We sell toys online and need a walking, talking robot for children from three years up. It should shuffle forward by itself with legs and arms moving, light its eyes, and speak when keys on its chest are pressed: ten keys in different shapes, and two that choose between numbers and shapes. Children will also turn its head, pose its arms, hold its legs while it walks and drop it. None of that may end in a return.

It travels by parcel and must arrive working, with no adjustment by the parent. It is used indoors on tables and smooth floors. Parents change the cells, with a tool, and must not be able to lose a fastener or do harm by putting a cell in backwards. It must satisfy EN 71-1, EN IEC 62115 and ASTM F963, and leave no small part loose.

| Need | Target or limit |
|---|---|
| Yearly volume | 100,000 |
| Height | 220 mm |
| Width and depth, arms hanging | 155 and 105 mm at most |
| Mass with cells | 360 g |
| Supply | 4.5 V from household cells |
| Walking time on one set | at least 4 h |
| Walking speed, smooth floor | at least 20 mm/s |
| Stands without tipping | on a 10° slope, any way round |
| Head, turned by hand | at least 25° each way |
| Arms, posed by hand | from hanging to straight ahead |
| Force on a key | 2 N at most |
| Gaps at moving limbs | refuse a 5 mm rod |
| Drops, unpacked | five from 850 mm |

**Design reasoning**

**What the walk asks for**

I start with the feet, because they decide the rest. Real steps would put all the weight on one foot. With the feet 52 mm apart and 8 mm tyres, the body would have to lean 22 mm sideways just to reach the standing tyre's inner edge. On a 220 mm toy that must survive a 10° slope, that is a fall. Driven wheels in the shoes would be steady, but the legs would then only pretend to walk. So both feet stay down and slide to and fro in opposition, on rollers that turn forward only. The foot going back grips, and the body moves ahead.

A crank throw of 3 mm, 25 mm above the hip, swings a 67 mm leg by atan(3/25) = 6.8° each way. The foot travels 2 × 67 × sin 6.8° = 16 mm. Some of that is lost before a roller locks: one ratchet tooth is π × 12/10 = 3.8 mm, and the axle floats 1.5 mm, so I count 5.5 mm. Two steps a turn give 21 mm. For 20 mm/s I need 57 rpm at the crank.

The pieces add up to about 410 g, an estimate until one is weighed, so the weight is 4 N. Rubber at a friction of 0.8 can push 3.2 N. At the crank that is at most 3.2 × 67/22 × 3 mm = 29 mN·m, with the pin at its lowest, and I allow 6 more for the arms.

**One motor, and a leg that a child may hold**

Two motors would need something to keep the legs opposed. One motor and two cranks on a hexagonal shaft, set 180° apart, can't lose step. A 130-size motor gives 0.8 mN·m at 9,000 rpm. Spur stages of 10:30, 10:36, 10:36 and 10:32 make 124:1, so the crank turns at 72 rpm with 0.8 × 124 × 0.9⁴ = 65 mN·m, nearly twice the need. A worm at 40 % would leave about 40 mN·m, too little for stiff grease or tired cells. The last stage has module 0.6. At 0.5 its centres would be 10.5 mm apart, while the third wheel's tip radius of 9.35 and the output gear's hub radius of 3.0 need 12.4.

A held leg would stall the motor through the gears. The output gear therefore rides loose on the shaft, and a spring presses its grooves onto a ridged disc. It should ratchet near 100 mN·m. That is 33 N at a crank pin and 12 N at the foot. Friction moves the slip point between roughly 70 and 130 mN·m, so it needs a test with real grease.

Gears, cranks, levers, hubs and rollers are moulded acetal, which runs dry or greased on steel. The gear case is ABS in two trays, and the hip pin and link pins are pressed into it.

**Legs that take a child's weight**

I assume that a child leans 60 N on one foot. Sideways at the sole this bends the 4 mm hip pin with 60 × 87 = 5,200 N·mm, or 830 MPa. Soft wire would stay bent, so the pin is headed from boron steel and tempered to 35 HRC, about 1,100 MPa. The lever runs on it with a 13 mm hub. Lever and ABS pin tubes carry the same moment and still have to be worked out.

With a rigid ankle, 6.8° over the 50 mm between axles would lift one roller by 6 mm. A levelling link of the same 67 mm length, 12 mm behind the lever, keeps the sole parallel to the body. Its price is force: 60 N on the heel, 36 mm back, becomes 180 N in the link. A T-section buckles at about 230 N, which is enough but not generous. Four pivots with 0.1 mm of play let the foot tip by 0.4/12, or 1.9°.

**Cells, chest and head**

Four hours at an estimated 0.3 A need 1.2 Ah. AAA cells would save about 35 g but fall short; AA cells hold about 2 Ah. Cells in the legs would set the weight lower, but their wires would flex 1.2 times a second. So three AA cells stand upright in the back, behind the gear case, and the limbs carry no wires. Ribs beside each contact hold the flat end of a reversed cell 0.7 mm off the contact's pip. The door hooks under two lips, and its M2.5 screw is captive and runs in a brass insert.

Twelve separate switches would mean twelve solderings and a hard click. One silicone mat with carbon pills gives spring and contact together. Panel, keys, mat and board form one unit that can be tested before it goes into the chest.

The arms sit on friction rings outside their driven hubs, so a forced arm slips. Their axes rise 12° outward, which carries the fists clear of the hips. The head turns on a flange trapped in the torso, with a friction ring. Lugs stop it at 30°, so its four wires twist only a little.

Shells are white ABS, 1.6 mm thick (1.4 in the legs), split at the middle so that each half leaves its mould straight; the shoe halves also need a slide for their underside. Trim is turquoise ABS, so nothing is painted. At 100,000 a year the moulds are well used. The eye lenses are tinted polycarbonate, heat-staked.

Bought in are mainly the motor, speaker, lamps, slide switch, plugs, steel pins, clips, silicone rings and 43 self-tapping screws. The supply, motor and head plugs have three, two and four poles, so no two can be swapped. Each lead has about 100 mm to spare, and glue holds the motor and supply leads clear of the right crank.

**Putting it together**

The back shell lies open in a nest. The gear case goes in with its legs already hung and clipped, then the arms are hooked to their links, then the head is laid in its seat. The chest lies alongside while it is plugged in, and five screws close the torso. The same five open it for repair.

**Check against the brief**

- Volume: met; the main pieces come from moulds, and the rest are stamped, coiled, headed, turned, etched or bought.
- Height: met, 220 mm.
- Width and depth: met, at most about 140 mm over the fists, and 93 mm from nose to rear heel at full stride.
- Mass: missed. I expect 410 g against 360; the AA cells alone are 69 g. AAA cells would only bring it down to 375 g and would cost the four hours, so I have to ask the buyer: may it weigh 410 g?
- Supply: met, three cells in series.
- Walking time: to be tested; 2 Ah / 0.3 A suggests over 6 h.
- Speed: 25 mm/s on fresh cells. At 3.6 V it sinks to about 20, and the cells go lower before they are empty, so late in a set it is missed. One gear wheel must get fewer teeth, for which the torque leaves room; then to be tested over a whole set.
- Slope: to be tested; I estimate that it tips at about 12°. Facing downhill it also rolls away, since its rollers turn freely forward, so the buyer must say whether they may be blocked for that test.
- Head: met, 30° each way.
- Arms: met, 111° forward before the arm meets the head.
- Key force: to be tested; I expect 1.1 to 1.7 N.
- Gaps: missed. Hip and shoe collar stay under 5 mm by my layout, but the wedge between knee pad and toe cap is open at the front, and a 5 mm rod also passes between a fist and the hip, and between the shoes, which slide past each other 2 × (26 − 23.1) = 5.8 mm apart. Before release the knee pad must be reshaped so that its gap stays under 5 mm through the whole stride and nothing rubs. Shoes that must not touch can't shut out the rod all along, so they must be narrowed from 46 to 38 mm, toe cap and sole with them; the 2 × (26 − 19) = 14 mm then between them admit the 13 mm rod that ASTM F963 asks for. The knee bands pass each other only 12 mm apart, so each must lose 1 mm on its inner side to leave 14 mm too. The model has none of these changes yet, and all four gaps are still open in it. No fist can stay that close to the hip while its arm is posed from hanging to straight ahead, so the buyer must say whether an arm that slips on its friction ring may leave a wider gap, and whether shoes and knees may leave 14 mm.
- Drops and toy standards: to be tested. Small bosses and the seats of motor and speaker have sharp inside corners, and I would look there first for cracks. Shoulder caps and wrist trims are small parts held by glue, so they must also withstand the 90 N pull of EN 71-1.
- Parcel: to be tested, once the packing is designed. The parent has nothing to adjust.
- Speech and eyes: not shown. Keys, speaker and lamps are in the model, but the speech controller isn't yet and must be chosen.

The soles clear the floor by only 2 mm, so this robot will not walk on carpet.

design.py (build123d, millimetres) builds the pieces and their assembly, and ends with product, the parts list, where each made piece names the folder of its shop programs. Its other words: bodies: what moves as one, the first standing still; joins: how the copies of a body hold; joints: a tree, each at 0 in the pose drawn; flexible: thin and springy; stops: copies that meet at the end of a range; loops: pins that close a linkage; couples: gears, screws, belts and cables; rolls: how it runs on the floor; cables: drawn only; order: each copy with the way it comes from, and how far; show: about six seconds of the product at work; set: formed after fitting; along: threaded on before the wire is fixed; bends: pressed aside as the other moves; yearly: how many are made in a year; spec: the ratings, loads, sizes and flows of such a product; drives: what moves each axis; tools: tool points with their payload. Part 1 of 4:

FILE: design.py
"""Z is up, the face looks toward -y, +x is the robot's left. The body shells part at y = 0."""

import math
from bisect import bisect
from functools import cache
from itertools import accumulate

from build123d import *


# Mouldings and their screws
WALL, DRAFT, LIP = 1.6, 0.7, (0.8, 0.9)  # the lip in the seams of head and torso: where it starts in the wall, and its height
SCREW_D, PILOT_D, CLEAR_D = 2.3, 1.8, 2.5
BOSS_D, WELL_D, TUBE_D = 4.4, 4.9, 7.5
POLE_R = 0.6  # turned domes end in a flat of this radius
CORNER_R, RIB_ROOT_R, SHUT_OFF = 0.8, 0.4, 4  # inside corners of walls and of ribs; the lean of faces on which the mould's halves shut

# Axes
HIP_Z, LEG_LENGTH, LEG_X = 87, 67, 26
LINK_Y = 12  # the levelling link hangs this far behind the leg lever
CRANK_RISE, THROW = 25, 3
SHOULDER_X, SHOULDER_Z, SHOULDER_TILT = 37.5, 133, 12
ARM_POSE = {1: 35, -1: 10}
ARM_BACK, ARM_FORWARD, NECK_TURN = 150.5, 111.2, 30  # travel by hand; an arm turns until it meets the head
SWING = math.degrees(math.atan(THROW / CRANK_RISE))
ANKLE_Z = HIP_Z - LEG_LENGTH * math.cos(math.radians(SWING))

# Skins. Head: x, chin z, top z, front y, back y, fullness
HEAD_ROWS = [(0, 150, 218, -46.5, 37, 2.35), (12, 150.5, 217, -45, 36, 2.35), (22, 153, 214, -40, 32.5, 2.3), (30, 158, 209.5, -32, 27, 2.2), (37, 163.5, 204.5, -21.5, 20.5, 2)]
# Torso: z, half width, front y, back y, fullness in front and behind
TORSO_ROWS = [(64, 12, -15, 18, 2.4, 3), (74, 20, -24.5, 27, 2.5, 3.5), (83, 30, -32.5, 31, 2.6, 3.8), (92, 38, -36.5, 32, 2.7, 3.8), (102, 39.7, -38, 32, 2.9, 3.6), (118, 39, -38.7, 32, 3, 3.6), (133, 36.7, -38.2, 32, 3, 3.6), (153, 34.8, -36, 31.5, 3.1, 3.6)]
CROTCH_DOME, SHOULDER_DOME = 3.5, 10
# Left leg: z, inner x, outer x, front y, back y
LEG_ROWS = [(26, 11.6, 40.4, -7.6, 23.05), (34, 10.3, 41.5, -9.5, 23.5), (45, 9, 42.4, -10.7, 24.7), (56, 8.2, 43, -11.5, 25.5), (69, 7.6, 43.2, -12.5, 25.8), (82, 7.6, 42.2, -13, 25), (89, 8.5, 40.2, -12.6, 23.5), (94, 10, 35.5, -10.5, 20.5)]
HIP_OPENING_ROWS = [(58, 7, 44.5, -17, 30), (69, 6.8, 44.3, -16, 28.7), (82, 6.8, 43.2, -15, 26.5), (89, 7, 41.8, -14.6, 25.6), (93, 7.5, 40, -14.2, 24.6), (97, 8, 35.5, -13, 22.8)]
LEG_TOP, LEG_TOP_SLOPE = (8, 69), 41  # the thigh ends inside the torso on this slope
# Shoe: z, half width, front y, back y
TOE_ROWS = [(6, 21, -37.1, 9), (14, 22.9, -37.1, 8), (37.8, 23.1, -36.6, 5.5)]
HEEL_ROWS = [(7, 18.6, -12, 35.8), (17, 20.3, -12.5, 36.3), (27, 20, -13, 33), (34, 18.4, -13, 27.9)]
TOE_DOME, ANKLE_PAD, ANKLE_PAD_R = 18, (13.4, 7.5, 32.6), 6.6  # a round pad on each side of the collar
SHIN_OPENING_ROWS = [(24.5, 15, -8.5, 22.8), (34, 16.5, -11.7, 24.9), (43, 17.4, -14.05, 26.7)]  # over the whole stride the collar's gap stays under 5 mm, to keep fingers out
SOLE_Z, SOLE_TOP = 2, 9
TOE_PAD_ROWS = [(0, 17.6, -33.4, 4), (5, 21.3, -37.3, 7.5), (11, 22.7, -38.6, 10)]
HEEL_PAD_ROWS = [(0.5, 16.6, -6, 33.8), (5, 18.7, -9.5, 35.9), (10.5, 19.7, -13, 36.8)]

# Head
HEAD_MID, HEAD_BASE = 184, 154.05
EYE_X, EYE_Z, EYE_W, EYE_H = 16.3, 187.8, 9.3, 11.3  # centre and half axes
EYE_Y, EYE_TURN, EYE_LIFT, LENS_R, EYE_BEVEL, EYE_RIM = -42.2, 24, 6.5, 30, (2.1, 1.3), (3.1, 0.5)
LENS_BACK, LENS_WALL, MESH_PITCH = -32, 1.3, 1.8
STAKES, STAKE_D, STAKE_HEAD = [(12, 201.2), (14, 173.8)], 2, (3.4, 0.8)
NOSE_Z, NOSE_R = 183, 3.6
EAR_X, EAR_R, EAR_RISE, EAR_HOLE_R = 36.6, 19.7, 6.4, 16.5
CROWN_Y, CROWN_W, CROWN_L, CROWN_T = -6, 14.4, 25.5, 1.6
HEAD_SCREWS = [(0, 209, 0.9), (22, 164, -12), (-22, 164, -12)]  # x, z, y of the joint; the first passes through the crown's fin
EYE_BOARD_Y, EYE_BOARD, EYE_SCREWS = -28.6, (44, 18), [(0, EYE_Z + 5), (0, EYE_Z - 5)]
SPEAKER_Z, SPEAKER_Y, SPEAKER_D, SPEAKER_H, STRAP_X = 184, 30, 28, 5.5, 19
STRAP_PIP = (3, 0.4)  # diameter and height
NECK_R, NECK_FLANGE_R, NECK_LUG_R, NECK_LUG_ANGLE = 9, 11.5, 15, 20  # a stop lug on each side, this far to the front and back
NECK_SEAT = (150.3, 153)

# Chest: the shield's tip, a point of its curve, its side and top corners, its notch
SHIELD = [(0, 74.2), (19, 86), (32.4, 104.7), (25, 147.6), (9.6, 147.6), (7, 141.5)]
PANEL_PROUD, PANEL_T, PANEL_LAND = 0.8, 1.8, 1.6  # the land backs the top edge
GATE_FLAT_Z = 74.8  # a flat on the shield's tip keeps the gate's vestige off the torso
DECK_Y, PANEL_SCREWS = -22.3, [(18, 144.3), (-18, 144.3), (0, 82)]
KEYS = {"Circle key": (-17.7, 133), "Rectangle key": (0, 133), "Hexagon key": (17.7, 133),
        "Star key": (-21, 119.4), "Diamond key": (-7, 119.4), "Triangle key": (7, 119), "Square key": (21, 119.4),
        "Pentagon key": (-21, 104.6), "Oval key": (0, 104.6), "Heart key": (21, 104.6),
        "Number key": (-12.7, 90.6), "Shape key": (12.7, 90.6)}
KEY_PROUD, FUNCTION_KEY_PROUD, KEY_PLAY, KEY_TRAVEL = 2.5, 1.4, 0.25, 0.8
KNOB_Z, KNOB_D, KNOB_TRAVEL, KNOB_SLOT, KNOB_LEDGE = 90.6, 6.2, 2, (11.8, 7.8), (0.45, -34)  # the ledge in the slot: width and level
BOARD_Y, BOARD_T, MAT_T, DOME_H, PILL = -24.5, 1.2, 1, 4, (3.6, 0.5)
BOARD_EDGE = [(13.5, 85), (26.5, 98), (26.5, 121), (23.5, 138), (15, 141.2)]
BOARD_SCREWS = [(11.2, 138.3), (-11.2, 138.3), (13, 97.6), (-13, 97.6)]
SOCKETS = [(-18, 106, 3), (-6, 106, 2), (-11, 118.5, 4)]  # supply, motor, head: x, z and poles of JST PH sockets, no two alike
SWITCH_BODY, SWITCH_PINS = (12, 5.6, 4), [(u, v) for v in (1.25, -1.25) for u in (-2.5, 0, 2.5)]

# Back, with its bay for three AA cells to IEC 60086 (14.5 x 50.5 at most)
TORSO_SCREWS = [(28.3, 143.5, LIP[1]), (-28.3, 143.5, LIP[1]), (32.3, 106, -12), (-32.3, 106, -12), (0, 72.6, -8)]  # x, z, y of the joint
CELL_D, CELL_L, CELL_PITCH, CELL_Y = 14.3, 50.3, 15.2, 25.1
BAY_W, BAY_Z, BAY_FLOOR = 46, (88.5, 146), 17.7
DOOR_Y, DOOR_SCREW_Z, DOOR_TAB_X = 33.4, 83.5, CELL_PITCH / 2
DOOR_TAB, DOOR_LIP_Z, DOOR_HOOK, DOOR_RIB = (7, 2), BAY_Z[1], 2.3, (1.2, 3.8)  # each tab reaches DOOR_HOOK under its lip
DOOR_SCREW, DOOR_NECK, DOOR_HOLE_D, INSERT = (2.5, 8), (1.8, 5), 2.05, (3.5, 4)  # a captive M2.5 screw in a brass insert: diameters and lengths
CONTACT_T, CONTACT_W, CONTACT_H, CONTACT_PAD, PIP = 0.4, 12.4, 11.4, 1, (2.4, 0.6)
GUARD_T, GUARD_H, GUARD_GAP = 1.4, 9, 9.2  # the ribs before the plates pass a cell's nub, and keep its flat end 0.7 off the pip

# Gearbox, drawn in the side view: X is the robot's y, Y its z, Z its x
PINION_TEETH, GEAR_SHIFT, MESH_SLACK = 10, 0.3, 0.03
STAGES = [(30, 0.5, 180), (36, 0.5, 102), (36, 0.5, 14), (32, 0.6, 126)]  # from the motor on: wheel's teeth, module, direction from wheel to pinion
GEAR_SPAN = (4.2, 14.4)
MOTOR_X, MOTOR_BODY = 3.5, (20, 15, 25)
CASE_EDGE = [(-7, 82), (15.7, 82), (15.7, 148), (-18.9, 148), (-18.9, 106)]
CASE_X, CASE_WALL = (2.1, 10.5, 16.5), 1.5
CASE_SCREWS = [(5, 95.5), (-13, 108.5), (9.6, 143)]
CASE_LUGS, CASE_LUG_Y, LUG_W = [(-7.5, 99), (-7.5, 121.3), (22, 130.8)], 9.6, 8.7
CASE_KEY_X, CASE_KEY_Y, CASE_KEY_L = -14, 7, 10  # the ribs that carry the case: the right pair's place, their tips, and a free one's length
CRANK_X, CRANK_HUB_D, CRANK_PIN_D, HEX_AF = (14.7, 21, 23.9), 7.5, 4.4, 3
LEVER_T, HIP_HUB, ANKLE_HUB = 3, (7, 13), (6.2, 9.6)  # hubs: diameter and length
HIP_PIN_D, HIP_PIN_L, HIP_COLLAR, CLIP_X = 4, 69.4, (6.4, 1.5), 32.7
LINK_X, LINK_T, LINK_W, LINK_RIB = 21.6, 2.5, 5.6, (2, 3.8)
PIN_D, LINK_PIN_L, ANKLE_PIN_L, PRESS, RUN = 3, 12, 24, 0.04, 0.1  # ISO 2338 pins; a pressed pin's interference, and a pivot's play
BEAM_Z, WEB_T = 95.5, 1.7  # the lid of the box that carries the right hip
HORN, ARM_LINK_L, ARM_PEG_L, HUB_ARM, HUB_PIN_U = (-11, 27.5), 11, 5.5, 17, -11

# Legs and feet
HIP_SCREW, SHIN_SCREW, LEG_PEG, REAR_PEG, GUIDE_Z = (-7.3, 86), (0, 37.5), (0, 62), (19.5, 58), (34, 74)
LEG_WALL, THIGH_LINE_Z, BAND_Z, BAND_T = 1.4, 69.5, (43.4, 53.4), 1.7
BAND_STEPS = [(45.8, 0.35), (48.4, 0.75)]  # where each raised rib begins, and its height
PAD_Z, PAD_W, PAD_H = 51.2, 9.7, 10.3
CAP_T, CAP_EDGE_R, CAP_PULL, CAP_PEGS = 1.3, 0.3, 45, (-4, 6)
ROLLER_Y, ROLLER_D, ROLLER_HUB, TYRE_W, ROLLER_FLOAT = (-24.5, 25.5), 12, (7.6, 13.6), 8, 1.5
SOLE_SCREWS = [(15.3, -12), (12.4, 17.6)]

# Left arm, about its shoulder: X outward along the axis, the upper arm hanging
DRUM_R, DRUM_W, DRUM_TOP = 17, 15, 21.8
ARM_U, ARM_R, UPPER_ARM, ELBOW, ELBOW_R = 11.4, 10.7, 30.5, 54, 13.2
ELBOW_GROOVES, CUFF, WRIST_R, TRIM_T, FIST_END = (7.6, 9.6, 11.6), (16.6, 22), 9.2, 1.3, 41
TRIM_GROOVES = (18.3, 20.3)
FINGERS = [(-6.6, 6.6, 1.8), (-2.2, 8, 0.4), (2.2, 8, 0), (6.6, 7.1, 0.7)]  # place across the fist, radius, set back from its end
SHOULDER_CAP, ARM_SCREW_W = (6.2, 8.8), 23
HUB_D, HUB_SPIGOT_D, HUB_SEAT, ARM_FACE_T = 11, 5, -4.6, 2.2

SIDE = Location(Plane.YZ)
UPRIGHT = Plane((0, 0, 0), x_dir=(0, 0, 1), z_dir=(0, 1, 0))
EDGEWISE = Plane((0, 0, 0), x_dir=(0, 0, 1), z_dir=(1, 0, 0))
CROSSWISE = Plane((0, 0, 0), x_dir=(1, 0, 0), z_dir=(0, 1, 0))


def section(x, y0, y1, z0, z1, n, mid, slope, side):
    """The outline across X at x: y0 to y1 wide at height mid, z0 to z1 high. n: 2 an ellipse, 3 full; (above, below). Both halves lean in from mid by slope, the draft."""
    y, half, edges = (y0 + y1) / 2, (y1 - y0) / 2, []
    for high, power in zip((z1 - mid, z0 - mid), n):
        lean = min(slope * abs(high), 0.6 * half)
        turns = [k * math.pi / 400 for k in range(401)]
        rise = [abs(math.sin(t)) ** (2 / power) if 0 < k < 400 else 0 for k, t in enumerate(turns)]
        fine = [(y + (half - lean * r) * math.copysign(abs(math.cos(t)) ** (2 / power), math.cos(t)), mid + high * r) for t, r in zip(turns, rise)]
        run = [0, *accumulate(map(math.dist, fine, fine[1:]))]
        spots = [(bisect(run, s := run[-1] * k / 12) - 1, s) for k in range(1, 12)]
        points = [fine[0], *([a + (b - a) * (s - run[i]) / (run[i + 1] - run[i]) for a, b in zip(fine[i], fine[i + 1])] for i, s in spots), fine[-1]]
        ways = [Vector(0, -lean, way * high).normalized() * (run[-1] / 12) for way in (1, -1)]
        edges.append(Edge.make_spline([Vector(x, *p) for p in points], ways, parameters=list(range(13)), scale=False))
    return Wire([edges[side < 0], Edge.make_line((x, y0, mid), (x, y1, mid))] if side else edges)


def dome(row, depth):
    """Rows that close an end in a dome of that depth."""
    x, y0, y1, z0, z1, n, mid = row
    y = (y0 + y1) / 2
    return [(x + depth * (1 - math.sqrt(1 - f * f)), y + (y0 - y) * f, y + (y1 - y) * f, mid + (z0 - mid) * f, mid + (z1 - mid) * f, n, mid) for f in (0.1, 0.2, 0.3, 0.4, 0.5, 0.6, 0.7, 0.8, 0.87, 0.93, 0.97, 0.99, 1)]


def even(rows):
    """Rows at even steps, on curves that pass through the given ones and never overshoot them."""
    flat = [(*r[:5], *(r[5] if isinstance(r[5], tuple) else (r[5], r[5])), r[6]) for r in rows]
    steps = [math.hypot(b[0] - a[0], max(abs(v - u) for u, v in zip(a[1:5], b[1:5]))) for a, b in zip(flat, flat[1:])]
    rates = [[(v - u) / h for u, v in zip(a, b)] for a, b, h in zip(flat, flat[1:], steps)]
    slopes = [rates[0], *([2 * p * q / (p + q) if p * q > 0 else 0 for p, q in zip(a, b)] for a, b in zip(rates, rates[1:])), rates[-1]]
    out, count = [], min(max(round(sum(steps) / 5.5), 20), 28)
    for i in range(count):
        s, k = i * sum(steps) / (count - 1), 0
        while k < len(steps) - 1 and s > steps[k]:
            s, k = s - steps[k], k + 1
        t, h = s / steps[k], steps[k]
        r = [(1 + 2 * t) * (1 - t) ** 2 * a + t * (1 - t) ** 2 * h * p + t * t * (3 - 2 * t) * b + t * t * (t - 1) * h * q for a, b, p, q in zip(flat[k], flat[k + 1], slopes[k], slopes[k + 1])]
        out.append((*r[:5], (r[5], r[6]), r[7]))
    return out


def body(rows, wall=0.0, start=0, end=0, side=0, past=1.0, draft=1.5, at=Plane.XY):
    """A smooth solid along X through rows (x, y0, y1, z0, z1, n, mid), set in by wall. start, end: depth of a closing dome; an open end runs past.
    side: 1 or -1 gives the half above or below mid; a half that is set in or out reaches 1 over the parting."""
    slope = lambda k, i: (rows[min(k + 1, len(rows) - 1)][i] - rows[max(k - 1, 0)][i]) / (rows[min(k + 1, len(rows) - 1)][0] - rows[max(k - 1, 0)][0])
    laid = [(r[0], *(r[i] + wall * math.hypot(1, slope(k, i)) * (1 if i % 2 else -1) for i in range(1, 5)), *r[5:]) for k, r in enumerate(rows)]
    for way, depth in ((1, start), (-1, end)):
        first, *rest = laid[::way]
        first = (first[0] + way * (wall if depth else -past * bool(wall)), *first[1:])
        laid = ((dome(first, way * (depth - wall)) if depth else [first]) + rest)[::way]
    laid = [(*r[:6], r[6] - side * bool(wall)) for r in even(laid)]
    near = [(laid[max(k - 1, 0)], laid[min(k + 1, len(laid) - 1)]) for k in range(len(laid))]
    steep = [min(math.hypot(1, max(abs(b[1] - a[1]), abs(b[2] - a[2])) / (b[0] - a[0])), 4) for a, b in near]
    return Solid.make_loft([at * section(*r, math.tan(math.radians(draft)) * s, side) for r, s in zip(laid, steep)])


def sind(angle):
    return math.sin(math.radians(angle))


def cosd(angle):
    return math.cos(math.radians(angle))


def tand(angle):
    return math.tan(math.radians(angle))


def polar(radius, angle):
    return radius * cosd(angle), radius * sind(angle)


def front(y):
    """The front view at depth y: x across, z up, its normal toward the face."""
    return Plane.XZ.offset(-y)


def rod(a, b, d, d_end=None):
    """A cylinder or cone from a to b."""
    a, b = Vector(a), Vector(b)
    way = (b - a).normalized()
    seam = way.cross(Vector(0.31, 0.53, 0.79)).normalized()
    plane = Plane(a, x_dir=seam, z_dir=way)
    return Solid.make_cone(d / 2, d_end / 2, (b - a).length, plane) if d_end else Solid.make_cylinder(d / 2, (b - a).length, plane)


def post(root, tip, d, draft=DRAFT):
    """A drafted boss or core pin, d across at its tip."""
    return rod(root, tip, d + 2 * tand(draft) * (Vector(tip) - Vector(root)).length, d)


def hole(mouth, floor, d):
    """A cored hole, d across at its mouth."""
    return rod(mouth, floor, d, d - 2 * tand(0.55) * (Vector(floor) - Vector(mouth)).length)


def slab(x, y, z):
    """A block between these limits."""
    return Solid.make_box(abs(x[1] - x[0]), abs(y[1] - y[0]), abs(z[1] - z[0]), Plane((min(x), min(y), min(z))))


def rib(plane, centre, size, height, taper=DRAFT):
    """A drafted block that stands on plane, size at its root."""
    (u, v), shrink = centre, 2 * tand(taper) * abs(height)
    rings = [Wire.make_polygon([(u + i * (size[0] - s) / 2, v + k * (size[1] - s) / 2, h) for i, k in ((-1, -1), (1, -1), (1, 1), (-1, 1))]) for s, h in ((0, 0), (shrink, height))]
    sides = [Face(Wire.make_polygon([a, b, d, c])) for a, b, c, d in ((*(e @ t for t in (0, 1)), *(f @ t for t in (0, 1))) for e, f in zip(rings[0].order_edges(), rings[1].order_edges()))]
    return plane * Solid(Shell([*sides, *map(Face, rings)])).fix()


def outline(points, radius=0):
    """A polygon with rounded corners; a third figure gives a corner its own radius."""
    with BuildSketch() as sketch:
        Polygon(*(p[:2] for p in points), align=None)
        for p in points:
            if r := p[2] if len(p) > 2 else radius:
                fillet(sketch.vertices().sort_by_distance((*p[:2], 0))[0], r)
    return upward(sketch.face())


def upward(face):
    return face if face.normal_at().Z > 0 else -face


def both_sides(points):
    """The points of a right half, and those of the left half back again."""
    return [*points, *((-p[0], *p[1:]) for p in points[::-1] if p[0])]


def grown(face, by):
    return upward(Face(face.outer_wire().offset_2d(by)))


def oval(a, b):
    """An oval of four arcs with half axes a across and b high."""
    long, short = max(a, b), min(a, b)
    diagonal = math.hypot(long, short)
    half = (diagonal - long + short) / 2
    tip_r = long - (long - half * diagonal / long)
    along, out = long - tip_r, math.degrees(math.atan2(long, short))
    meet = (along + tip_r * cosd(out), tip_r * sind(out))
    corners = [(meet[0], -meet[1]), (long, 0), meet, (0, short), (-meet[0], meet[1]), (-long, 0), (-meet[0], -meet[1]), (0, -short)]
    corners = [p if a >= b else p[::-1] for p in corners]
    return upward(Face(Wire([Edge.make_three_point_arc(*(corners[(k + i) % 8] for i in range(3))) for k in range(0, 8, 2)])))


def prism(face, plane, depth, taper=0):
    """The face, laid on plane and drawn out by depth; a taper narrows it."""
    if not taper:
        return Solid.extrude(plane * face, plane.z_dir * depth)
    rim = face.outer_wire()
    return Solid.make_loft([plane * rim, plane.offset(depth) * rim.offset_2d(-abs(depth) * tand(taper), Kind.INTERSECTION)], ruled=True)


def turned(profile, axis=Axis.Z, arc=360):
    """A solid of revolution from (radius, height) points about Z; a third figure rounds that corner."""
    return Solid.revolve(Plane.XZ * outline(profile), arc, axis)


def ball(centre, radius):
    """A sphere with its poles up and down and its seam behind."""
    return Pos(centre) * Rot(0, 0, 90) * Solid.make_sphere(radius)


def round_rim(solid, face, radius):
    """The solid with that face's edges rounded."""
    return solid.fillet(radius, face.edges())


def less_walls(room, walls, radius=CORNER_R, where=lambda edge: True):
    """A hollow of a rear shell less these walls, rounded where they stand on the shell."""
    rest = room.cut(*walls).solid()
    return rest.fillet(radius, [e for e in new_edges(room, *walls, combined=rest) if e.bounding_box().max.Y > 0 and where(e)])


def mirrored(shape):
    return shape.mirror(Plane.YZ)


def skin_y(skin, x, z):
    """Where that skin lies, seen from the front."""
    return min(p.Y for p, _ in skin.find_intersection_points(Axis((x, -60, z), (0, 1, 0))))


def ledge(skin, path, widths, sink=0.0):
    """Cuts a line that a mould can draw: a step whose tread faces forward, on the right of a path in the front view; sink tilts the tread."""
    steps = []
    for k, width in enumerate(widths):
        at, out = path @ (k / (len(widths) - 1)), (path % (k / (len(widths) - 1))).cross(Vector(0, 0, 1))
        edge, far = at + out * width, at + out * (max(widths) + 0.6)
        tread, air = skin_y(skin, edge.X, edge.Y), skin_y(skin, at.X, at.Y) - 2
        steps.append(Wire.make_polygon([(p.X, y, p.Y) for p, y in ((at, tread + sink * width), (far, tread - sink * (far - edge).length), (far, air), (at - out * 0.05, air))]))
    return Solid.make_loft(steps)


def ramp(width, level, rise, side, toward):
    """All above (toward 1) or below (-1) a level that changes by rise a millimetre from the seam into a body shell."""
    return prism(outline([(-3 * side, level - 3 * rise), (50 * side, level + 50 * rise), (50 * side, level + 15 * toward), (-3 * side, level + 15 * toward)]), Plane.YZ.offset(-width / 2), width)


def seam_pad(skin, start, end):
    """The outline of a skin at the seam, drawn out between two depths: the front shell's lip, or its rebate in the rear shell."""
    cut = skin.intersect(Face.make_rect(500, 500, front(0.5))).faces()[0]
    return Solid.extrude(Pos(0, start - 0.5, 0) * cut, Vector(0, end - start, 0))


@cache
def head_skin(wall=0.0, side=0):
    rows = [(-r[0], *r[1:]) for r in HEAD_ROWS[:0:-1]] + HEAD_ROWS
    return body([(x, -top, -chin, face, back, n, 0) for x, chin, top, face, back, n in rows], wall, side=side, at=CROSSWISE)


@cache
def torso_skin(wall=0.0, side=0):
    return body([(z, -w, w, face, back, (n_back, n_face), 0) for z, w, face, back, n_face, n_back in TORSO_ROWS], wall, CROTCH_DOME, SHOULDER_DOME, side, at=UPRIGHT)


@cache
def leg_skin(wall=0.0, side=0):
    return body([(z, -back, -face, inner, outer, 2.7, LEG_X) for z, inner, outer, face, back in LEG_ROWS], wall, side=side, at=EDGEWISE)


@cache
def hip_opening(wall=0.0):
    """The room that the left thigh sweeps where it enters the torso."""
    return body([(z, inner, outer, face, back, (3.6, 2.4), 0) for z, inner, outer, face, back in HIP_OPENING_ROWS], wall, past=0, at=UPRIGHT)


def shoe_body(rows, n, wall=0.0, side=0, end=0, past=1.0, draft=1.5):
    return body([(z, -back, -face, -w, w, n, 0) for z, w, face, back in rows], wall, 0, end, side, past, draft, EDGEWISE)


@cache
def toe_skin(wall=0.0, side=0):
    return shoe_body(TOE_ROWS, 2.35, wall, side, TOE_DOME)


@cache
def heel_skin(wall=0.0, side=0):
    return shoe_body(HEEL_ROWS, 2.6, wall, side)


@cache
def shin_opening(wall=0.0):
    """The room that the shin sweeps in the shoe's collar."""
    return shoe_body(SHIN_OPENING_ROWS, 2.8, wall, past=0)


# ---------------------------------------------------------------- Drive

def gear_centres():
    """Motor, three gear shafts and crank in the side view; the play of the bores adds up to 0.19 to each mesh's slack."""
    centres = [Vector(0, HIP_Z + CRANK_RISE)]
    for teeth, module, direction in STAGES[::-1]:
        centres.append(centres[-1] + Vector(polar(module * (teeth + PINION_TEETH) / 2 + MESH_SLACK, direction)))
    return [(c.X, c.Y) for c in centres[::-1]]


def gear_phases():
    """How far each shaft is turned so that all teeth mesh."""
    phases = [0]
    for teeth, _, direction in STAGES[::-1]:
        phases.append((direction + 180 - (phases[-1] - direction - 180 / teeth) * teeth / PINION_TEETH) % 360)
    return phases[::-1]


MOTOR_AT, *SHAFTS_AT, CRANK_AT = gear_centres()


def teeth_outline(teeth, module):
    """Involute teeth of 20 degrees. Pinions are shifted out, wheels in."""
    shift = GEAR_SHIFT if teeth == PINION_TEETH else -GEAR_SHIFT
    pitch = module * teeth / 2
    base, root, tip = pitch * cosd(20), pitch + module * (shift - 1.25), pitch + module * (shift + (0.95 if shift > 0 else 1))
    involute = lambda r: math.tan(a := math.acos(base / r)) - a
    half = lambda r: math.degrees((math.pi / 2 + 2 * shift * tand(20) - 0.06) / teeth + involute(pitch) - involute(max(r, base)))
    start, edges = max(base, root), []
    for k in range(teeth):
        at = lambda r, way, k=k: polar(r, 360 * k / teeth + way * half(r))
        edges += [Edge.make_three_point_arc(at(start, way), at((start + tip) / 2, way), at(tip, way)) for way in (-1, 1)]
        edges += [Edge.make_line(at(tip, -1), at(tip, 1)), Edge.make_line(at(root, 1), at(root, -1, k + 1))]
        edges += [Edge.make_line(at(root, way), at(start, way)) for way in (-1, 1) if start > root]
    return upward(Face(Wire(edges)))


def lead_in(at, toward, d, size=0.3):
    """The chamfer at the mouth of a bore."""
    at, way = Vector(at), Vector(toward)
    return rod(at - way * 0.1, at + way * size, d + 2 * size + 0.2, d)


def waisted(at, span, d):
    """A bore that is cored from both ends, d across where the pins meet."""
    (low, high), r, flare = span, d / 2, tand(0.65) * ((span[1] - span[0]) / 2 + 0.5)
    return Pos(*at) * turned([(0, low - 0.5), (r + flare, low - 0.5), (r, (low + high) / 2), (r + flare, high + 0.5), (0, high + 0.5)])


def hex_bore(across, mouth, floor):
    face = outline([polar(across / 2 / cosd(30), 60 * k) for k in range(6)])
    way = math.copysign(1, floor - mouth)
    return [prism(face, Plane.XY.offset(mouth), floor - mouth), rod((0, 0, mouth - 0.1 * way), (0, 0, mouth + 0.5 * way), across + 0.9, across - 0.2)]


PINION_X, PINION_BORE = (6.6, 11.2), 1.95


def make_motor_pinion():
    """Pressed on the motor's knurled shaft."""
    with BuildPart() as pinion:
        extrude(Plane.XY.offset(PINION_X[0]) * teeth_outline(PINION_TEETH, STAGES[0][1]), PINION_X[1] - PINION_X[0], dir=(0, 0, 1))
        add([rod((0, 0, 0), (0, 0, 20), PINION_BORE), lead_in((0, 0, PINION_X[0]), (0, 0, 1), PINION_BORE, 0.2)], mode=Mode.SUBTRACT)
    return pinion.part


COMPOUND_GEARS = [((7, 9.4), (9.4, GEAR_SPAN[1])), ((11.8, 14.2), (GEAR_SPAN[0], 11.8)), ((4.4, 6.5), (6.5, 11.3))]  # faces of wheel and pinion


def compound_gear(stage):
    """A wheel and the next stage's pinion, free on a 2 mm shaft."""
    wheel, pinion = COMPOUND_GEARS[stage]
    with BuildPart() as gear:
        extrude(Plane.XY.offset(wheel[0]) * teeth_outline(*STAGES[stage][:2]), wheel[1] - wheel[0], dir=(0, 0, 1))
        extrude(Plane.XY.offset(pinion[0]) * teeth_outline(PINION_TEETH, STAGES[stage + 1][1]), pinion[1] - pinion[0], dir=(0, 0, 1))
        add([post((0, 0, sum(wheel) / 2), (0, 0, end), 3.75) for end in GEAR_SPAN])
        add(waisted((0, 0), GEAR_SPAN, 2.1), mode=Mode.SUBTRACT)
        add(lead_in((0, 0, GEAR_SPAN[0]), (0, 0, 1), 2.18, 0.15), mode=Mode.SUBTRACT)
    return gear.part


def make_first_gear():
    return compound_gear(0)


def make_second_gear():
    return compound_gear(1)


def make_third_gear():
    return compound_gear(2)


OUTPUT_X, OUTPUT_HUB = (7.5, 11.3), (0, 5.9)  # faces of the teeth; end and diameter of the hub
CLUTCH_X, CLUTCH_R = (9.4, 11), 6.6  # faces and radius of the disc
RIDGE_R, RIDGE_H, RIDGE_FLANK = (4.5, 6.3), 0.6, 35
HEX_CORNERS = HEX_AF / cosd(30)


def clutch_ridges(count, extra=0.0):
    """Radial ridges on the disc's face; grown by extra they are the gear's grooves."""
    crest, (inner, outer) = 0.15, RIDGE_R
    foot = crest + (RIDGE_H + extra + 0.1) / tand(RIDGE_FLANK)
    face = outline([(-foot, 0.1), (-crest, -RIDGE_H - extra), (crest, -RIDGE_H - extra), (foot, 0.1)])
    ridge = prism(face, Plane((inner - 5 * extra, 0, CLUTCH_X[0]), x_dir=(0, 1, 0), z_dir=(1, 0, 0)), outer - inner + 10 * extra)
    return [Rot(0, 0, 360 * k / count) * ridge for k in range(count)]


def make_output_gear():
    """Its round bore rides on the hexagon's corners and carries no torque, so the gear is free to back off the disc against the spring."""
    (end, hub_d), bore = OUTPUT_HUB, HEX_CORNERS + RUN
    with BuildPart() as gear:
        extrude(Plane.XY.offset(OUTPUT_X[0]) * teeth_outline(*STAGES[3][:2]), OUTPUT_X[1] - OUTPUT_X[0], dir=(0, 0, 1))
        add(post((0, 0, OUTPUT_X[0]), (0, 0, end), hub_d))
        add(post((0, 0, CRANK_X[0]), (0, 0, CLUTCH_X[0]), 2 * CLUTCH_R + 0.8), mode=Mode.SUBTRACT)
        add(clutch_ridges(12, 0.03), mode=Mode.SUBTRACT)
        add([waisted((0, 0), (end, CLUTCH_X[0]), bore), lead_in((0, 0, end), (0, 0, 1), bore + 0.1, 0.2)], mode=Mode.SUBTRACT)
    return gear.part


def make_clutch_disc():
    """Pressed on the hexagon and backed by the left crank. The gear ratchets over its ridges at about 100 mN m."""
    (face, back), end = CLUTCH_X, CRANK_X[0]
    with BuildPart() as disc:
        add(turned([(0, face), (CLUTCH_R, face), (CLUTCH_R, back), (3.45, back), (3.4, end), (0, end)]))
        add(clutch_ridges(6))
        add(hex_bore(HEX_AF - PRESS, face, end), mode=Mode.SUBTRACT)
    return disc.part


def coil(outer, wire, length):
    with BuildPart() as spring:
        with BuildSketch():
            Circle(outer / 2)
            Circle(outer / 2 - wire, mode=Mode.SUBTRACT)
        extrude(amount=length)
    return spring.part


CLUTCH_SPRING = dict(outer=5.6, wire=0.7, length=CRANK_X[0] + OUTPUT_HUB[0])


def make_clutch_spring():
    return coil(**CLUTCH_SPRING)


CRANKSHAFT_L, SHAFT_CHAMFER = 45, 0.3
KNURL_D, KNURL_L = 2.8, 3.6  # the knurl raises each end by 0.25 and is drawn plain


def make_crankshaft():
    """The hexagon carries the torque; the knurled ends hold the cranks against the clutch spring."""
    end = CRANKSHAFT_L / 2
    with BuildPart() as shaft:
        Cylinder(KNURL_D / 2, CRANKSHAFT_L)
        chamfer(shaft.edges().filter_by(GeomType.CIRCLE), SHAFT_CHAMFER)
        with BuildSketch():
            RegularPolygon(HEX_AF / 2, 6, major_radius=False)
        extrude(amount=end - KNURL_L, both=True)
    return shaft.part


def make_crank():
    """Its hub is the journal; the hexagon sets the two cranks 180 degrees apart before the knurl bites."""
    hub, disc, face = CRANK_X
    with BuildPart() as crank:
        add(turned([(0, hub), (CRANK_HUB_D / 2 - 0.35, hub), (CRANK_HUB_D / 2 - 0.06, hub + 0.3), (CRANK_HUB_D / 2, disc), (5.6, disc), (5.6, face), (0, face)]))
        add(Pos(THROW, 0) * turned([(0, face), (CRANK_PIN_D / 2, face), (CRANK_PIN_D / 2, face + 3), (CRANK_PIN_D / 2 - 0.4, face + 3.4), (0, face + 3.4)]))
        add(hex_bore(HEX_AF - PRESS, hub, CRANKSHAFT_L / 2 - KNURL_L + 0.2), mode=Mode.SUBTRACT)
        add(rod((0, 0, hub), (0, 0, CRANKSHAFT_L / 2), KNURL_D - 0.05), mode=Mode.SUBTRACT)
    return crank.part


def motor_section(play=0.0):
    """The can of a 130 motor, its flats toward the first gear."""
    with BuildSketch() as can:
        Circle(MOTOR_BODY[0] / 2 + play)
        Rectangle(MOTOR_BODY[1] + 2 * play, 30, mode=Mode.INTERSECT)
    return can.face()


def case_tray(floor, rim):
    """One half of the gear case, from the outside of its floor to its rim, and its hollow."""
    edge, way = outline(CASE_EDGE, 5), math.copysign(1, rim - floor)
    room = prism(grown(edge, -CASE_WALL), Plane.XY.offset(rim), floor - rim + way * CASE_WALL, DRAFT)
    return prism(edge, Plane.XY.offset(rim), floor - rim, DRAFT), round_rim(room, room.faces().sort_by(Axis((0, 0, 0), (0, 0, way)))[0], CORNER_R)


HIP_TUBE_X, HIP_SEAT_L = LEG_X - HIP_HUB[1] / 2 - 0.2, 4
LINK_PIN_X = LEG_X - LEVER_T / 2 - 0.2 - LINK_PIN_L  # the pin's inner end
CRANK_WEB_T = 2


def case_outriggers(floor, way):
    """Crank bearing, hip pin tube, link pin post and their webs, standing off the case's floor."""
    hip, link, base = (0, HIP_Z), (LINK_Y, HIP_Z), Plane.XY.offset(floor)
    return [post((*CRANK_AT, floor), (*CRANK_AT, way * (CRANK_X[1] - 0.2)), CRANK_HUB_D + 2.9),
            rib(base, (9.7, CRANK_AT[1]), (11, CRANK_WEB_T), way * (CRANK_X[1] - 1) - floor),
            post((*hip, floor), (*hip, way * HIP_TUBE_X), HIP_PIN_D + 3.4),
            post((*link, floor), (*link, way * (LINK_X - 0.2)), PIN_D + 3.2, 1),
            rib(base, (LINK_Y / 2, HIP_Z), (LINK_Y - 4.6, WEB_T), way * (HIP_TUBE_X - 0.3) - floor)]


def hip_box(floor):
    """Two webs and a lid make one box of the right hip tube and link post; a short web ties it to the crank bearing."""
    base, length, low = Plane.XY.offset(floor), 0.6 - HIP_TUBE_X - floor, HIP_Z + 2.6
    return [*(rib(base, (y, (low + BEAM_Z) / 2), (WEB_T, BEAM_Z - low), length, 0.55) for y in (0, LINK_Y)),
            rib(base, (LINK_Y / 2, BEAM_Z), (LINK_Y + WEB_T, WEB_T), length, 0.55),
            rib(base, (0, (BEAM_Z + CRANK_AT[1] - 4.6) / 2), (WEB_T, CRANK_AT[1] - 4.6 - BEAM_Z), -6, 0.55)]


def standing_off(floor, way, walls, radius=CORNER_R):
    """Tubes and webs on the outside of a case floor, rounded into each other, and a little less into the floor as far as its edge."""
    joined, plate = Compound(walls[0].fuse(*walls[1:]).solids()), slab((-40, 40), (60, 170), (floor, floor - way))
    joined = joined.fillet(radius, [e for e in new_edges(*walls, combined=joined) if abs(e.tangent_at(0.5).Z) > 0.9])
    whole = plate.fuse(*joined.solids())
    roots = whole.edges().filter_by_position(Axis.Z, floor - 0.01, floor + 0.01).sort_by(SortBy.LENGTH)[:-4]
    edge = grown(outline(CASE_EDGE, 5), -abs(CASE_X[1] - floor) * tand(DRAFT))
    return whole.fillet(radius - 0.1, roots) & prism(edge, Plane.XY.offset(floor), way * 30)


def case_bores(inside, way):
    """The bores of those outriggers. The hip pin and the link's pin are pressed into their seats."""
    hip, link, seat = (0, HIP_Z), (LINK_Y, HIP_Z), way * (HIP_TUBE_X - HIP_SEAT_L)
    return [post((*CRANK_AT, inside), (*CRANK_AT, way * 22), CRANK_HUB_D + RUN),
            post((*hip, inside), (*hip, seat), HIP_PIN_D + 0.3), rod((*hip, seat), (*hip, way * 22), HIP_PIN_D - PRESS), rod((*hip, seat), (*hip, seat + way * 0.5), HIP_PIN_D + 0.3, HIP_PIN_D - PRESS),
            rod((*link, way * LINK_PIN_X), (*link, way * LINK_X), PIN_D - PRESS), lead_in((*link, way * (LINK_X - 0.2)), (0, 0, -way), PIN_D - PRESS, 0.2)]


def case_lug(x, z, floor):
    """A forked foot between two cheeks, screwed to the back of the cell bay."""
    way = math.copysign(1, x - floor)
    foot = rib(Plane.XY.offset(floor), (CASE_LUG_Y - 0.85, z), (1.7, 6.8), x + 2.4 * way - floor, 0.55)
    cheeks = [rib(Plane.XY.offset(floor), (CASE_LUG_Y + 0.6, z + k * (LUG_W - WEB_T) / 2), (10, WEB_T), x + 2.4 * way - floor, 0.55) for k in (1, -1)]
    with BuildPart() as lug:
        add(standing_off(floor, way, [foot, *cheeks], RIB_ROOT_R))
        add([rod((0, z, x), (15, z, x), CLEAR_D), slab((0, 15), (z - CLEAR_D / 2, z + CLEAR_D / 2), (x, x + 5 * way))], mode=Mode.SUBTRACT)
    return lug.part


GEAR_SHAFT_D, GEAR_SHAFT = 2, (-1.4, 20)  # where it starts, and its length
PIN_ROOM = 0.8  # the seats of gear shafts and axles are this much longer than their pins, and take the longest that ISO 2338 allows


COLLAR_X = MOTOR_X - 2.9


def motor_windows():
    """The pocket is open along both flats of the motor, up to its collar; the windows lean 3 degrees, since the mould's halves shut in them."""
    return [rib(Plane.XY.offset(-24), (MOTOR_AT[0] + way * 9.2, MOTOR_AT[1]), (6, 24), COLLAR_X + 24, 3) for way in (1, -1)]


def motor_pads(top):
    """Two pads in the collar hold the motor's flats, and so its mesh."""
    flat = MOTOR_BODY[1] / 2 + 0.05
    face = outline([(flat, COLLAR_X), (flat + 0.7, COLLAR_X), (flat + 0.7, top), (flat + 0.3, top), (flat, top - 0.8)])
    return [Pos(*MOTOR_AT) * Rot(0, 0, turn) * prism(face, front(4), 8) for turn in (0, 180)]


def make_motor_case():
    """The gear case's right half, with the motor's pocket."""
    floor, rim, _ = CASE_X
    inside, tail = floor + CASE_WALL, MOTOR_X - MOTOR_BODY[2]
    outer, room = case_tray(floor, rim)
    with BuildPart() as case:
        add(outer)
        add(room, mode=Mode.SUBTRACT)
        add(prism(motor_section(1.8), Plane((*MOTOR_AT, floor)), tail - 1.3 - floor, 1.25))
        add(motor_windows(), mode=Mode.SUBTRACT)
        add(standing_off(floor, -1, [*case_outriggers(floor, -1), *hip_box(floor)]))
        add([case_lug(x, z, floor) for x, z in CASE_LUGS if x < 0])
        add([post((*at, floor), (*at, GEAR_SHAFT[0] - 1.2), BOSS_D) for at in SHAFTS_AT])
        add(rib(Plane.XY.offset(floor), (SHAFTS_AT[2][0], SHAFTS_AT[2][1] + 2.2), (3.6, 2.4), GEAR_SHAFT[0] - 1.1 - floor))
        add([rod((*at, inside), (*at, GEAR_SPAN[0] - 0.15), 4) for at in SHAFTS_AT])
        add([post((*at, inside), (*at, rim), BOSS_D) for at in CASE_SCREWS])
        add(prism(motor_section(0.75), Plane((*MOTOR_AT, rim)), tail - rim, 1.25), mode=Mode.SUBTRACT)
        add(post((0, HIP_Z, inside + CORNER_R), (0, HIP_Z, inside), HIP_COLLAR[0] + 0.2), mode=Mode.SUBTRACT)
        add(motor_pads(inside))
        add([rod((*MOTOR_AT, 0), (*MOTOR_AT, -30), 10.2), slab((MOTOR_AT[0] - 1.6, MOTOR_AT[0] + 1.6), (MOTOR_AT[1] - 8, MOTOR_AT[1] + 8), (-30, 0))], mode=Mode.SUBTRACT)
        add([*case_bores(inside + 0.1, -1), post((LINK_Y, HIP_Z, inside + CORNER_R), (LINK_Y, HIP_Z, 1.4 - LINK_PIN_X), PIN_D)], mode=Mode.SUBTRACT)
        add([hole((*at, GEAR_SPAN[0]), (*at, GEAR_SHAFT[0]), GEAR_SHAFT_D + RUN) for at in SHAFTS_AT], mode=Mode.SUBTRACT)
        add([hole((*at, rim), (*at, inside - 0.2), PILOT_D) for at in CASE_SCREWS], mode=Mode.SUBTRACT)
    return case.part


def make_gear_cover():
    """The gear case's left half; two posts hold the motor down in its pocket. The gear shafts stand tight in the other half, and have play in this one."""
    _, rim, floor = CASE_X
    inside, shaft_end = floor - CASE_WALL, sum(GEAR_SHAFT) + PIN_ROOM
    outer, room = case_tray(floor, rim)
    with BuildPart() as cover:
        add(outer)
        add(room, mode=Mode.SUBTRACT)
        add(standing_off(floor, 1, case_outriggers(floor, 1)))
        add(post((LINK_Y, HIP_Z, inside), (LINK_Y, HIP_Z, LINK_PIN_X - 1.2), PIN_D + 3))
        add([case_lug(x, z, floor) for x, z in CASE_LUGS if x > 0])
        add([post((*at, floor), (*at, shaft_end + 1.2), BOSS_D) for at in SHAFTS_AT])
        add([rod((*at, inside), (*at, GEAR_SPAN[1] + 0.15), 4) for at in SHAFTS_AT])
        add([post((*at, inside), (*at, rim), BOSS_D + 0.4) for at in CASE_SCREWS])
        add([post((MOTOR_AT[0] + dy, MOTOR_AT[1] + dz, inside), (MOTOR_AT[0] + dy, MOTOR_AT[1] + dz, MOTOR_X + 0.05), 2.4) for dy, dz in ((0, 7), (-5.3, -2.5))])
        add(case_bores(inside - 0.1, 1), mode=Mode.SUBTRACT)
        add([post((*at, GEAR_SPAN[1]), (*at, shaft_end), GEAR_SHAFT_D + RUN) for at in SHAFTS_AT], mode=Mode.SUBTRACT)
        add([lead_in((*at, GEAR_SPAN[1] + 0.15), (0, 0, 1), GEAR_SHAFT_D + RUN + 0.05) for at in SHAFTS_AT] + [lead_in((0, HIP_Z, inside), (0, 0, 1), HIP_PIN_D + 0.3)], mode=Mode.SUBTRACT)
        add([post((*at, rim), (*at, floor), CLEAR_D) for at in CASE_SCREWS], mode=Mode.SUBTRACT)
    return cover.part


CLIP_GROOVE, COLLAR_AT = (3.2, 0.65), CASE_X[0] + CASE_WALL  # for DIN 6799 clips of size 3.2


def hip_pin_profile(grooved=True):
    """Radius and height, from one end of the axis to the other."""
    r, groove, end, (collar, thick) = HIP_PIN_D / 2, CLIP_GROOVE[0] / 2, HIP_PIN_L / 2, HIP_COLLAR
    notch = [(r, CLIP_X), (groove, CLIP_X), (groove, CLIP_X + CLIP_GROOVE[1]), (r, CLIP_X + CLIP_GROOVE[1])] if grooved else []
    half = [*notch, (r, end - 0.5), (r - 0.5, end), (0, end)]
    return [*((u, -v) for u, v in half[::-1]), (r, COLLAR_AT), (collar / 2, COLLAR_AT), (collar / 2, COLLAR_AT + thick), (r, COLLAR_AT + thick), *half]


def make_hip_pin():
    """Hardened and tempered. It is pressed into the motor case as far as its collar."""
    with BuildPart() as pin:
        with BuildSketch(Plane.XZ):
            Polygon(*hip_pin_profile(), align=None)
        revolve(axis=Axis.Z)
    return pin.part


def both_lead_ins(at, half, d, size=0.3):
    return [lead_in((*at, way * half), (0, 0, -way), d, size) for way in (1, -1)]


def make_leg_lever():
    """About the hip, on a long hub with two ribs. The crank pin works in its slot, and its horn works the arm."""
    screw, shin, peg = ((y, z - HIP_Z) for y, z in (HIP_SCREW, SHIN_SCREW, LEG_PEG))
    top, cheek, face, crest = CRANK_RISE + THROW + 6, CRANK_PIN_D / 2 + 3.7, LEVER_T / 2, HIP_HUB[1] / 2 - 0.4
    pivots = [((0, 0), *HIP_HUB, HIP_PIN_D + RUN), ((0, -LEG_LENGTH), *ANKLE_HUB, PIN_D + RUN)]
    with BuildSketch() as slot:
        with Locations((0, CRANK_RISE)):
            SlotCenterToCenter(2 * THROW + 0.6, CRANK_PIN_D + 0.2, rotation=90)
    with BuildPart() as ribs:
        add([rib(Plane.XY, (y, 0), (1.8, 50), way * crest, 0.6) for y in (-2, 2) for way in (1, -1)])
        with BuildSketch(Plane.YZ):
            Polygon((-22, -face), (-3, -crest), (3, -crest), (15, -face), (15, face), (3, crest), (-3, crest), (-22, face), align=None)
        extrude(amount=4, both=True, mode=Mode.INTERSECT)
    with BuildPart() as lever:
        with BuildSketch():
            add(outline([(-3, -LEG_LENGTH), (3, -LEG_LENGTH), (4.2, -50), (4.8, -9, 4), (LINK_Y + 2, -2, 1), (LINK_Y + 2, 2, 1), (cheek, 9, 4), (cheek, top, 3),
                         (HORN[0] - 3.2, HORN[1] + 3.6, 3), (HORN[0] - 3.2, HORN[1] - 3.4, 3), (-cheek, 17, 4), (-cheek, 6, 2), (-10.2, 2, 2), (-10.2, -4, 2), (-4.8, -10, 4), (-4.2, -50)]))
            add(slot.sketch, mode=Mode.SUBTRACT)
        extrude(amount=face, both=True)
        chamfer([e for e in lever.edges() if abs(e.center().Z) > face - 0.01 and slot.face().distance_to(Vector(e.center().X, e.center().Y)) < 0.01], 0.4)
        add(ribs.part)
        for way in (1, -1):
            add([*(post((*at, -face), (*at, way * length / 2), d) for at, d, length, _ in pivots), post((*screw, way * face), (*screw, way * 4), BOSS_D)])
        add([rod((*at, -6), (*at, 6), d) for at, d in ((HORN, 3.2), (shin, CLEAR_D), (peg, 2.5))] + both_lead_ins(HORN, face, 3.2), mode=Mode.SUBTRACT)
        add([waisted(at, (-length / 2, length / 2), bore) for at, _, length, bore in pivots] + [waisted(screw, (-4, 4), PILOT_D - 0.1)], mode=Mode.SUBTRACT)
        add([cone for at, _, length, bore in pivots for cone in both_lead_ins(at, length / 2, bore + 0.1)], mode=Mode.SUBTRACT)
    return lever.part


LINK_EYE_L = LEG_X - LINK_X + ANKLE_HUB[1] / 2


def make_levelling_link():
    """A T-section about its upper eye; Z runs outward from its inner face."""
    (rib_t, rib_h), foot, bore = LINK_RIB, (0, -LEG_LENGTH), PIN_D + RUN
    with BuildPart() as spine:
        add(rib(Plane.XY.offset(LINK_T), (0, -LEG_LENGTH / 2), (rib_t, LEG_LENGTH), rib_h, 0.6))
        with BuildSketch(Plane.YZ):
            Polygon((-6.5, LINK_T), (-10, LINK_T + rib_h), (-LEG_LENGTH, LINK_T + rib_h), (-LEG_LENGTH, LINK_T), align=None)
        extrude(amount=rib_t, both=True, mode=Mode.INTERSECT)
    with BuildPart() as link:
        with BuildSketch():
            with Locations((0, -LEG_LENGTH / 2)):
                Rectangle(LINK_W, LEG_LENGTH)
            Circle(3.9)
        extrude(amount=LINK_T)
        add([spine.part, post((*foot, 0), (*foot, LINK_EYE_L), ANKLE_HUB[0]), rod((*foot, 0), (*foot, LINK_EYE_L - ANKLE_HUB[1]), LINK_W)])
        add([rod((0, 0, -1), (0, 0, 5), bore), lead_in((0, 0, 0), (0, 0, 1), bore, 0.5), waisted(foot, (0, LINK_EYE_L), bore)], mode=Mode.SUBTRACT)
        add([lead_in((*foot, LINK_EYE_L), (0, 0, -1), bore + 0.1)], mode=Mode.SUBTRACT)
    return link.part


def shoulder(side):
    """The shoulder's frame: X outward along its axis."""
    return Pos(side * SHOULDER_X, 0, SHOULDER_Z) * Rot(0, 0, 90 - 90 * side) * Rot(0, -SHOULDER_TILT, 0)


def hub_pin(side, forward):
    """Where the hub's pin meets the arm link when the hub is swung forward."""
    return (shoulder(side) * Rot(-side * forward, 0, 0) * Pos(HUB_PIN_U, 0, -HUB_ARM)).position


ARM_LINK_X = hub_pin(1, 0).X

def make_arm_link():
    """About its peg, which reaches through the lever so that it can't tilt out. The eye is waisted, since the hub's pin leans."""
    lever, half = LEG_X + LEVER_T / 2 + 0.15 - ARM_LINK_X, 1.2
    tip = lever - ARM_PEG_L
    with BuildPart() as link:
        with BuildSketch(Plane.XY.offset(-half)):
            with Locations((ARM_LINK_L / 2, 0)):
                SlotCenterToCenter(ARM_LINK_L, 6)
        extrude(amount=2 * half)
        add([post((0, 0, -half), (0, 0, lever), 5), turned([(0, lever), (0, tip), (1.2, tip), (1.5, tip + 0.3), (1.5, lever)])])
        add(post((0, 0, half), (0, 0, lever + 1.2), 2.2), mode=Mode.SUBTRACT)
        add([rod((ARM_LINK_L, 0, 0), (ARM_LINK_L, 0, way * 1.3), 3.25, 3.8) for way in (1, -1)], mode=Mode.SUBTRACT)
    return link.part


HUB_FLANGE, RING_GAP = (HUB_PIN_U + 2, HUB_SEAT - 0.15), 1.2  # the gap squeezes the arm's ring by a fifth
KEEPER_U, KEEPER_KEY, SPIGOT_FLATS = ARM_FACE_T + RING_GAP, 1.2, 3.8


def make_shoulder_hub():
    """X is its axis. The arm turns on its spigot, whose two flats key the keeper. Its lever stands in from the flange, which leaves room to hook it into the arm link."""
    (back, seat), flange_d = HUB_FLANGE, 14
    with BuildPart() as hub:
        with BuildSketch(Plane.YZ.offset(back)):
            add(outline([(-4.5, 0), (-3, -HUB_ARM), (3, -HUB_ARM), (4.5, 0)]))
            with Locations((0, -HUB_ARM)):
                Circle(3)
        extrude(amount=WALL)
        add([post((back, 0, 0), (seat - 0.5, 0, 0), flange_d), rod((seat - 0.5, 0, 0), (seat, 0, 0), flange_d, flange_d - 1)])
        add([post((seat, 0, 0), (0, 0, 0), HUB_D - 0.1), rod((0, 0, 0), (KEEPER_U + KEEPER_KEY, 0, 0), HUB_SPIGOT_D)])
        add([slab((KEEPER_U - 0.2, 6), (way * SPIGOT_FLATS / 2, way * 3), (-3, 3)) for way in (1, -1)], mode=Mode.SUBTRACT)
        add([rod((back, 0, -HUB_ARM), (back - 3.1, 0, -HUB_ARM), 3), rod((back - 3.1, 0, -HUB_ARM), (back - 3.4, 0, -HUB_ARM), 3, 2.4)])
        add([post((back, 0, 0), (seat - WALL, 0, 0), flange_d - 2 * WALL), post((back, 0, 0), (-2.2, 0, 0), 7), rod((-5, 0, 0), (5, 0, 0), PILOT_D)], mode=Mode.SUBTRACT)
    return hub.part


def make_arm_keeper():
    """Presses the ring on the arm. It can't turn on the spigot, so the arm can't undo its screw."""
    with BuildPart() as keeper:
        Cylinder(4.6, KEEPER_KEY + WALL, align=(Align.CENTER, Align.CENTER, Align.MIN))
        with BuildSketch():
            Circle(HUB_SPIGOT_D / 2 + 0.1)
            Rectangle(10, SPIGOT_FLATS + 0.2, mode=Mode.INTERSECT)
        extrude(amount=KEEPER_KEY, mode=Mode.SUBTRACT)
        Hole(CLEAR_D / 2)
    return keeper.part


# ---------------------------------------------------------------- Head

def screw_tube(x, z, joint):
    """The sleeve round a screw well of a rear shell, down to the joint with the front shell's boss."""
    return rod((x, 42, z), (x, joint, z), TUBE_D - 0.2 + 2 * tand(0.85) * (42 - joint), TUBE_D - 0.2)


def screw_well(x, z, joint, extra=0.0):
    return post((x, 44, z), (x, joint + WALL - extra, z), WELL_D - 0.2 + 2 * extra)


def screw_way(x, z, joint):
    return [screw_well(x, z, joint), rod((x, joint - 1, z), (x, joint + 3, z), CLEAR_D)]


def rear_tubes(screws):
    """The part of those sleeves that stands out past the seam."""
    return [post((x, 2, z), (x, joint, z), TUBE_D - 0.55) for x, z, joint in screws]


@cache
def head_envelope(wall, side):
    """The head's skin, set in by wall, with the flats for its ears and its base."""
    with BuildPart() as head:
        add(head_skin(wall, side))
        for way in (1, -1):
            add(Rot(0, 0, 90 - 90 * way) * Pos(0, 0, HEAD_MID) * Rot(0, 90, 0) * Rot(0, 0, 90 * side * way) * turned([(0, EAR_X + 1.2 - wall), (30, EAR_X - 0.9 - wall), (30, 45), (0, 45)]), mode=Mode.SUBTRACT)
        add(ramp(80, HEAD_BASE + wall, 0.025, side, -1), mode=Mode.SUBTRACT)
    return head.part


def neck(side):
    """Half of the neck, of the flange that the torso traps, and of its two stop lugs."""
    under = NECK_SEAT[0] - 0.1
    with BuildPart() as lugs:
        add([Rot(0, 0, start) * turned([(NECK_R, under - 2), (NECK_LUG_R, under - 2), (NECK_LUG_R, under), (NECK_R, under)], arc=NECK_LUG_ANGLE) for start in (0, 180 - NECK_LUG_ANGLE)])
        add(rib(front(0), (0, under - 0.85), (40, 1.5), -6, 0.6), mode=Mode.INTERSECT)
    with BuildPart() as half:
        add(turned([(0, under - 1.6), (NECK_FLANGE_R, under - 1.4), (NECK_FLANGE_R, under - 0.45), (NECK_FLANGE_R - 0.5, under - 0.12), (NECK_R, under), (NECK_R, HEAD_BASE + 0.6), (0, HEAD_BASE + 0.6)], arc=180))
        add(lugs.part)
    return Rot(0, 0, 90 - 90 * side) * half.part


def head_notches(extra=0.0):
    """The openings in the head's seam: both ears, the neck's bore and the slot for the crown's fin."""
    return [rod((-EAR_X - 2, 0, HEAD_MID), (EAR_X + 2, 0, HEAD_MID), 2 * (EAR_HOLE_R + extra)), rod((0, 0, 145), (0, 0, 158), 2 * (NECK_R - WALL + extra)),
            slab((-5.6 - extra, 5.6 + extra), (-1 - extra, 1 + extra), (214.5, 221))]


def lead_notch(extra=0.0):
    """The head's lead leaves forward through the flange, over the motor."""
    return rib(front(0), (0, NECK_SEAT[0] - 1.7), (12.4 + 2 * extra, 5 + 2 * extra), NECK_FLANGE_R + 1, SHUT_OFF)


def eye_plane(side):
    """Square to the face at the middle of an eye."""
    normal = Vector(side * sind(EYE_TURN) * cosd(EYE_LIFT), -cosd(EYE_TURN) * cosd(EYE_LIFT), sind(EYE_LIFT))
    return Plane((side * EYE_X, EYE_Y, EYE_Z), x_dir=Vector(0, 0, 1).cross(normal), z_dir=normal)


def eye_outline(side, play=0.0):
    return Pos(side * EYE_X, EYE_Z) * oval(EYE_W + play, EYE_H + play)


def round_eye(side, behind, on_skin, before):
    """A solid through rings about an eye, each so far outside the lens: the first and last flat at a level, those between at a depth under the skin."""
    skin = head_skin(0, -1)
    ring = lambda extra: [(side * p.X, p.Y) for p in eye_outline(1, extra).outer_wire().positions([k / 18 for k in range(18)])]
    flat = lambda extra, level: [(x, level, z) for x, z in ring(extra)]
    rims = [flat(*behind), *([(x, skin_y(skin, x, z) + depth, z) for x, z in ring(extra)] for extra, depth in on_skin), flat(*before)]
    return Solid.make_loft([Wire(Edge.make_spline(points, periodic=True, parameters=list(range(19)))) for points in rims], ruled=True)


def eye_rim(side):
    """The raised ring round an eye."""
    wide, high = EYE_RIM
    return round_eye(side, (wide + 0.3, -24), [(wide + 0.2, 0.25), (wide - 0.7, -high), (1, -high)], (-1, -50))


def eye_opening(side):
    """The hole for a lens, and the bevel round it."""
    wide, deep = EYE_BEVEL
    return round_eye(side, (0.3, -28), [(0.1, deep), (wide, -EYE_RIM[1] - 0.3)], (wide + 1, -52))


def face_lines():
    """The seam round the face, and the smile."""
    seam = Edge.make_spline([Vector(p) for p in both_sides([(29.6, 205), (32, 188), (30.8, 175), (26.2, 166.6), (16, 162.3), (0, 161.3)])[::-1]])
    smile = Edge.make_three_point_arc((-7, 179.1), (0, 176.8), (7, 179.1))
    return [ledge(head_skin(0, -1), seam, [-0.2, 0.3, *[0.55] * 21, 0.3, -0.2]), ledge(head_skin(0, -1), smile, [-0.3, 0.6, 1.1, 1.4, 1.5, 1.4, 1.1, 0.6, -0.3], 0.4)]
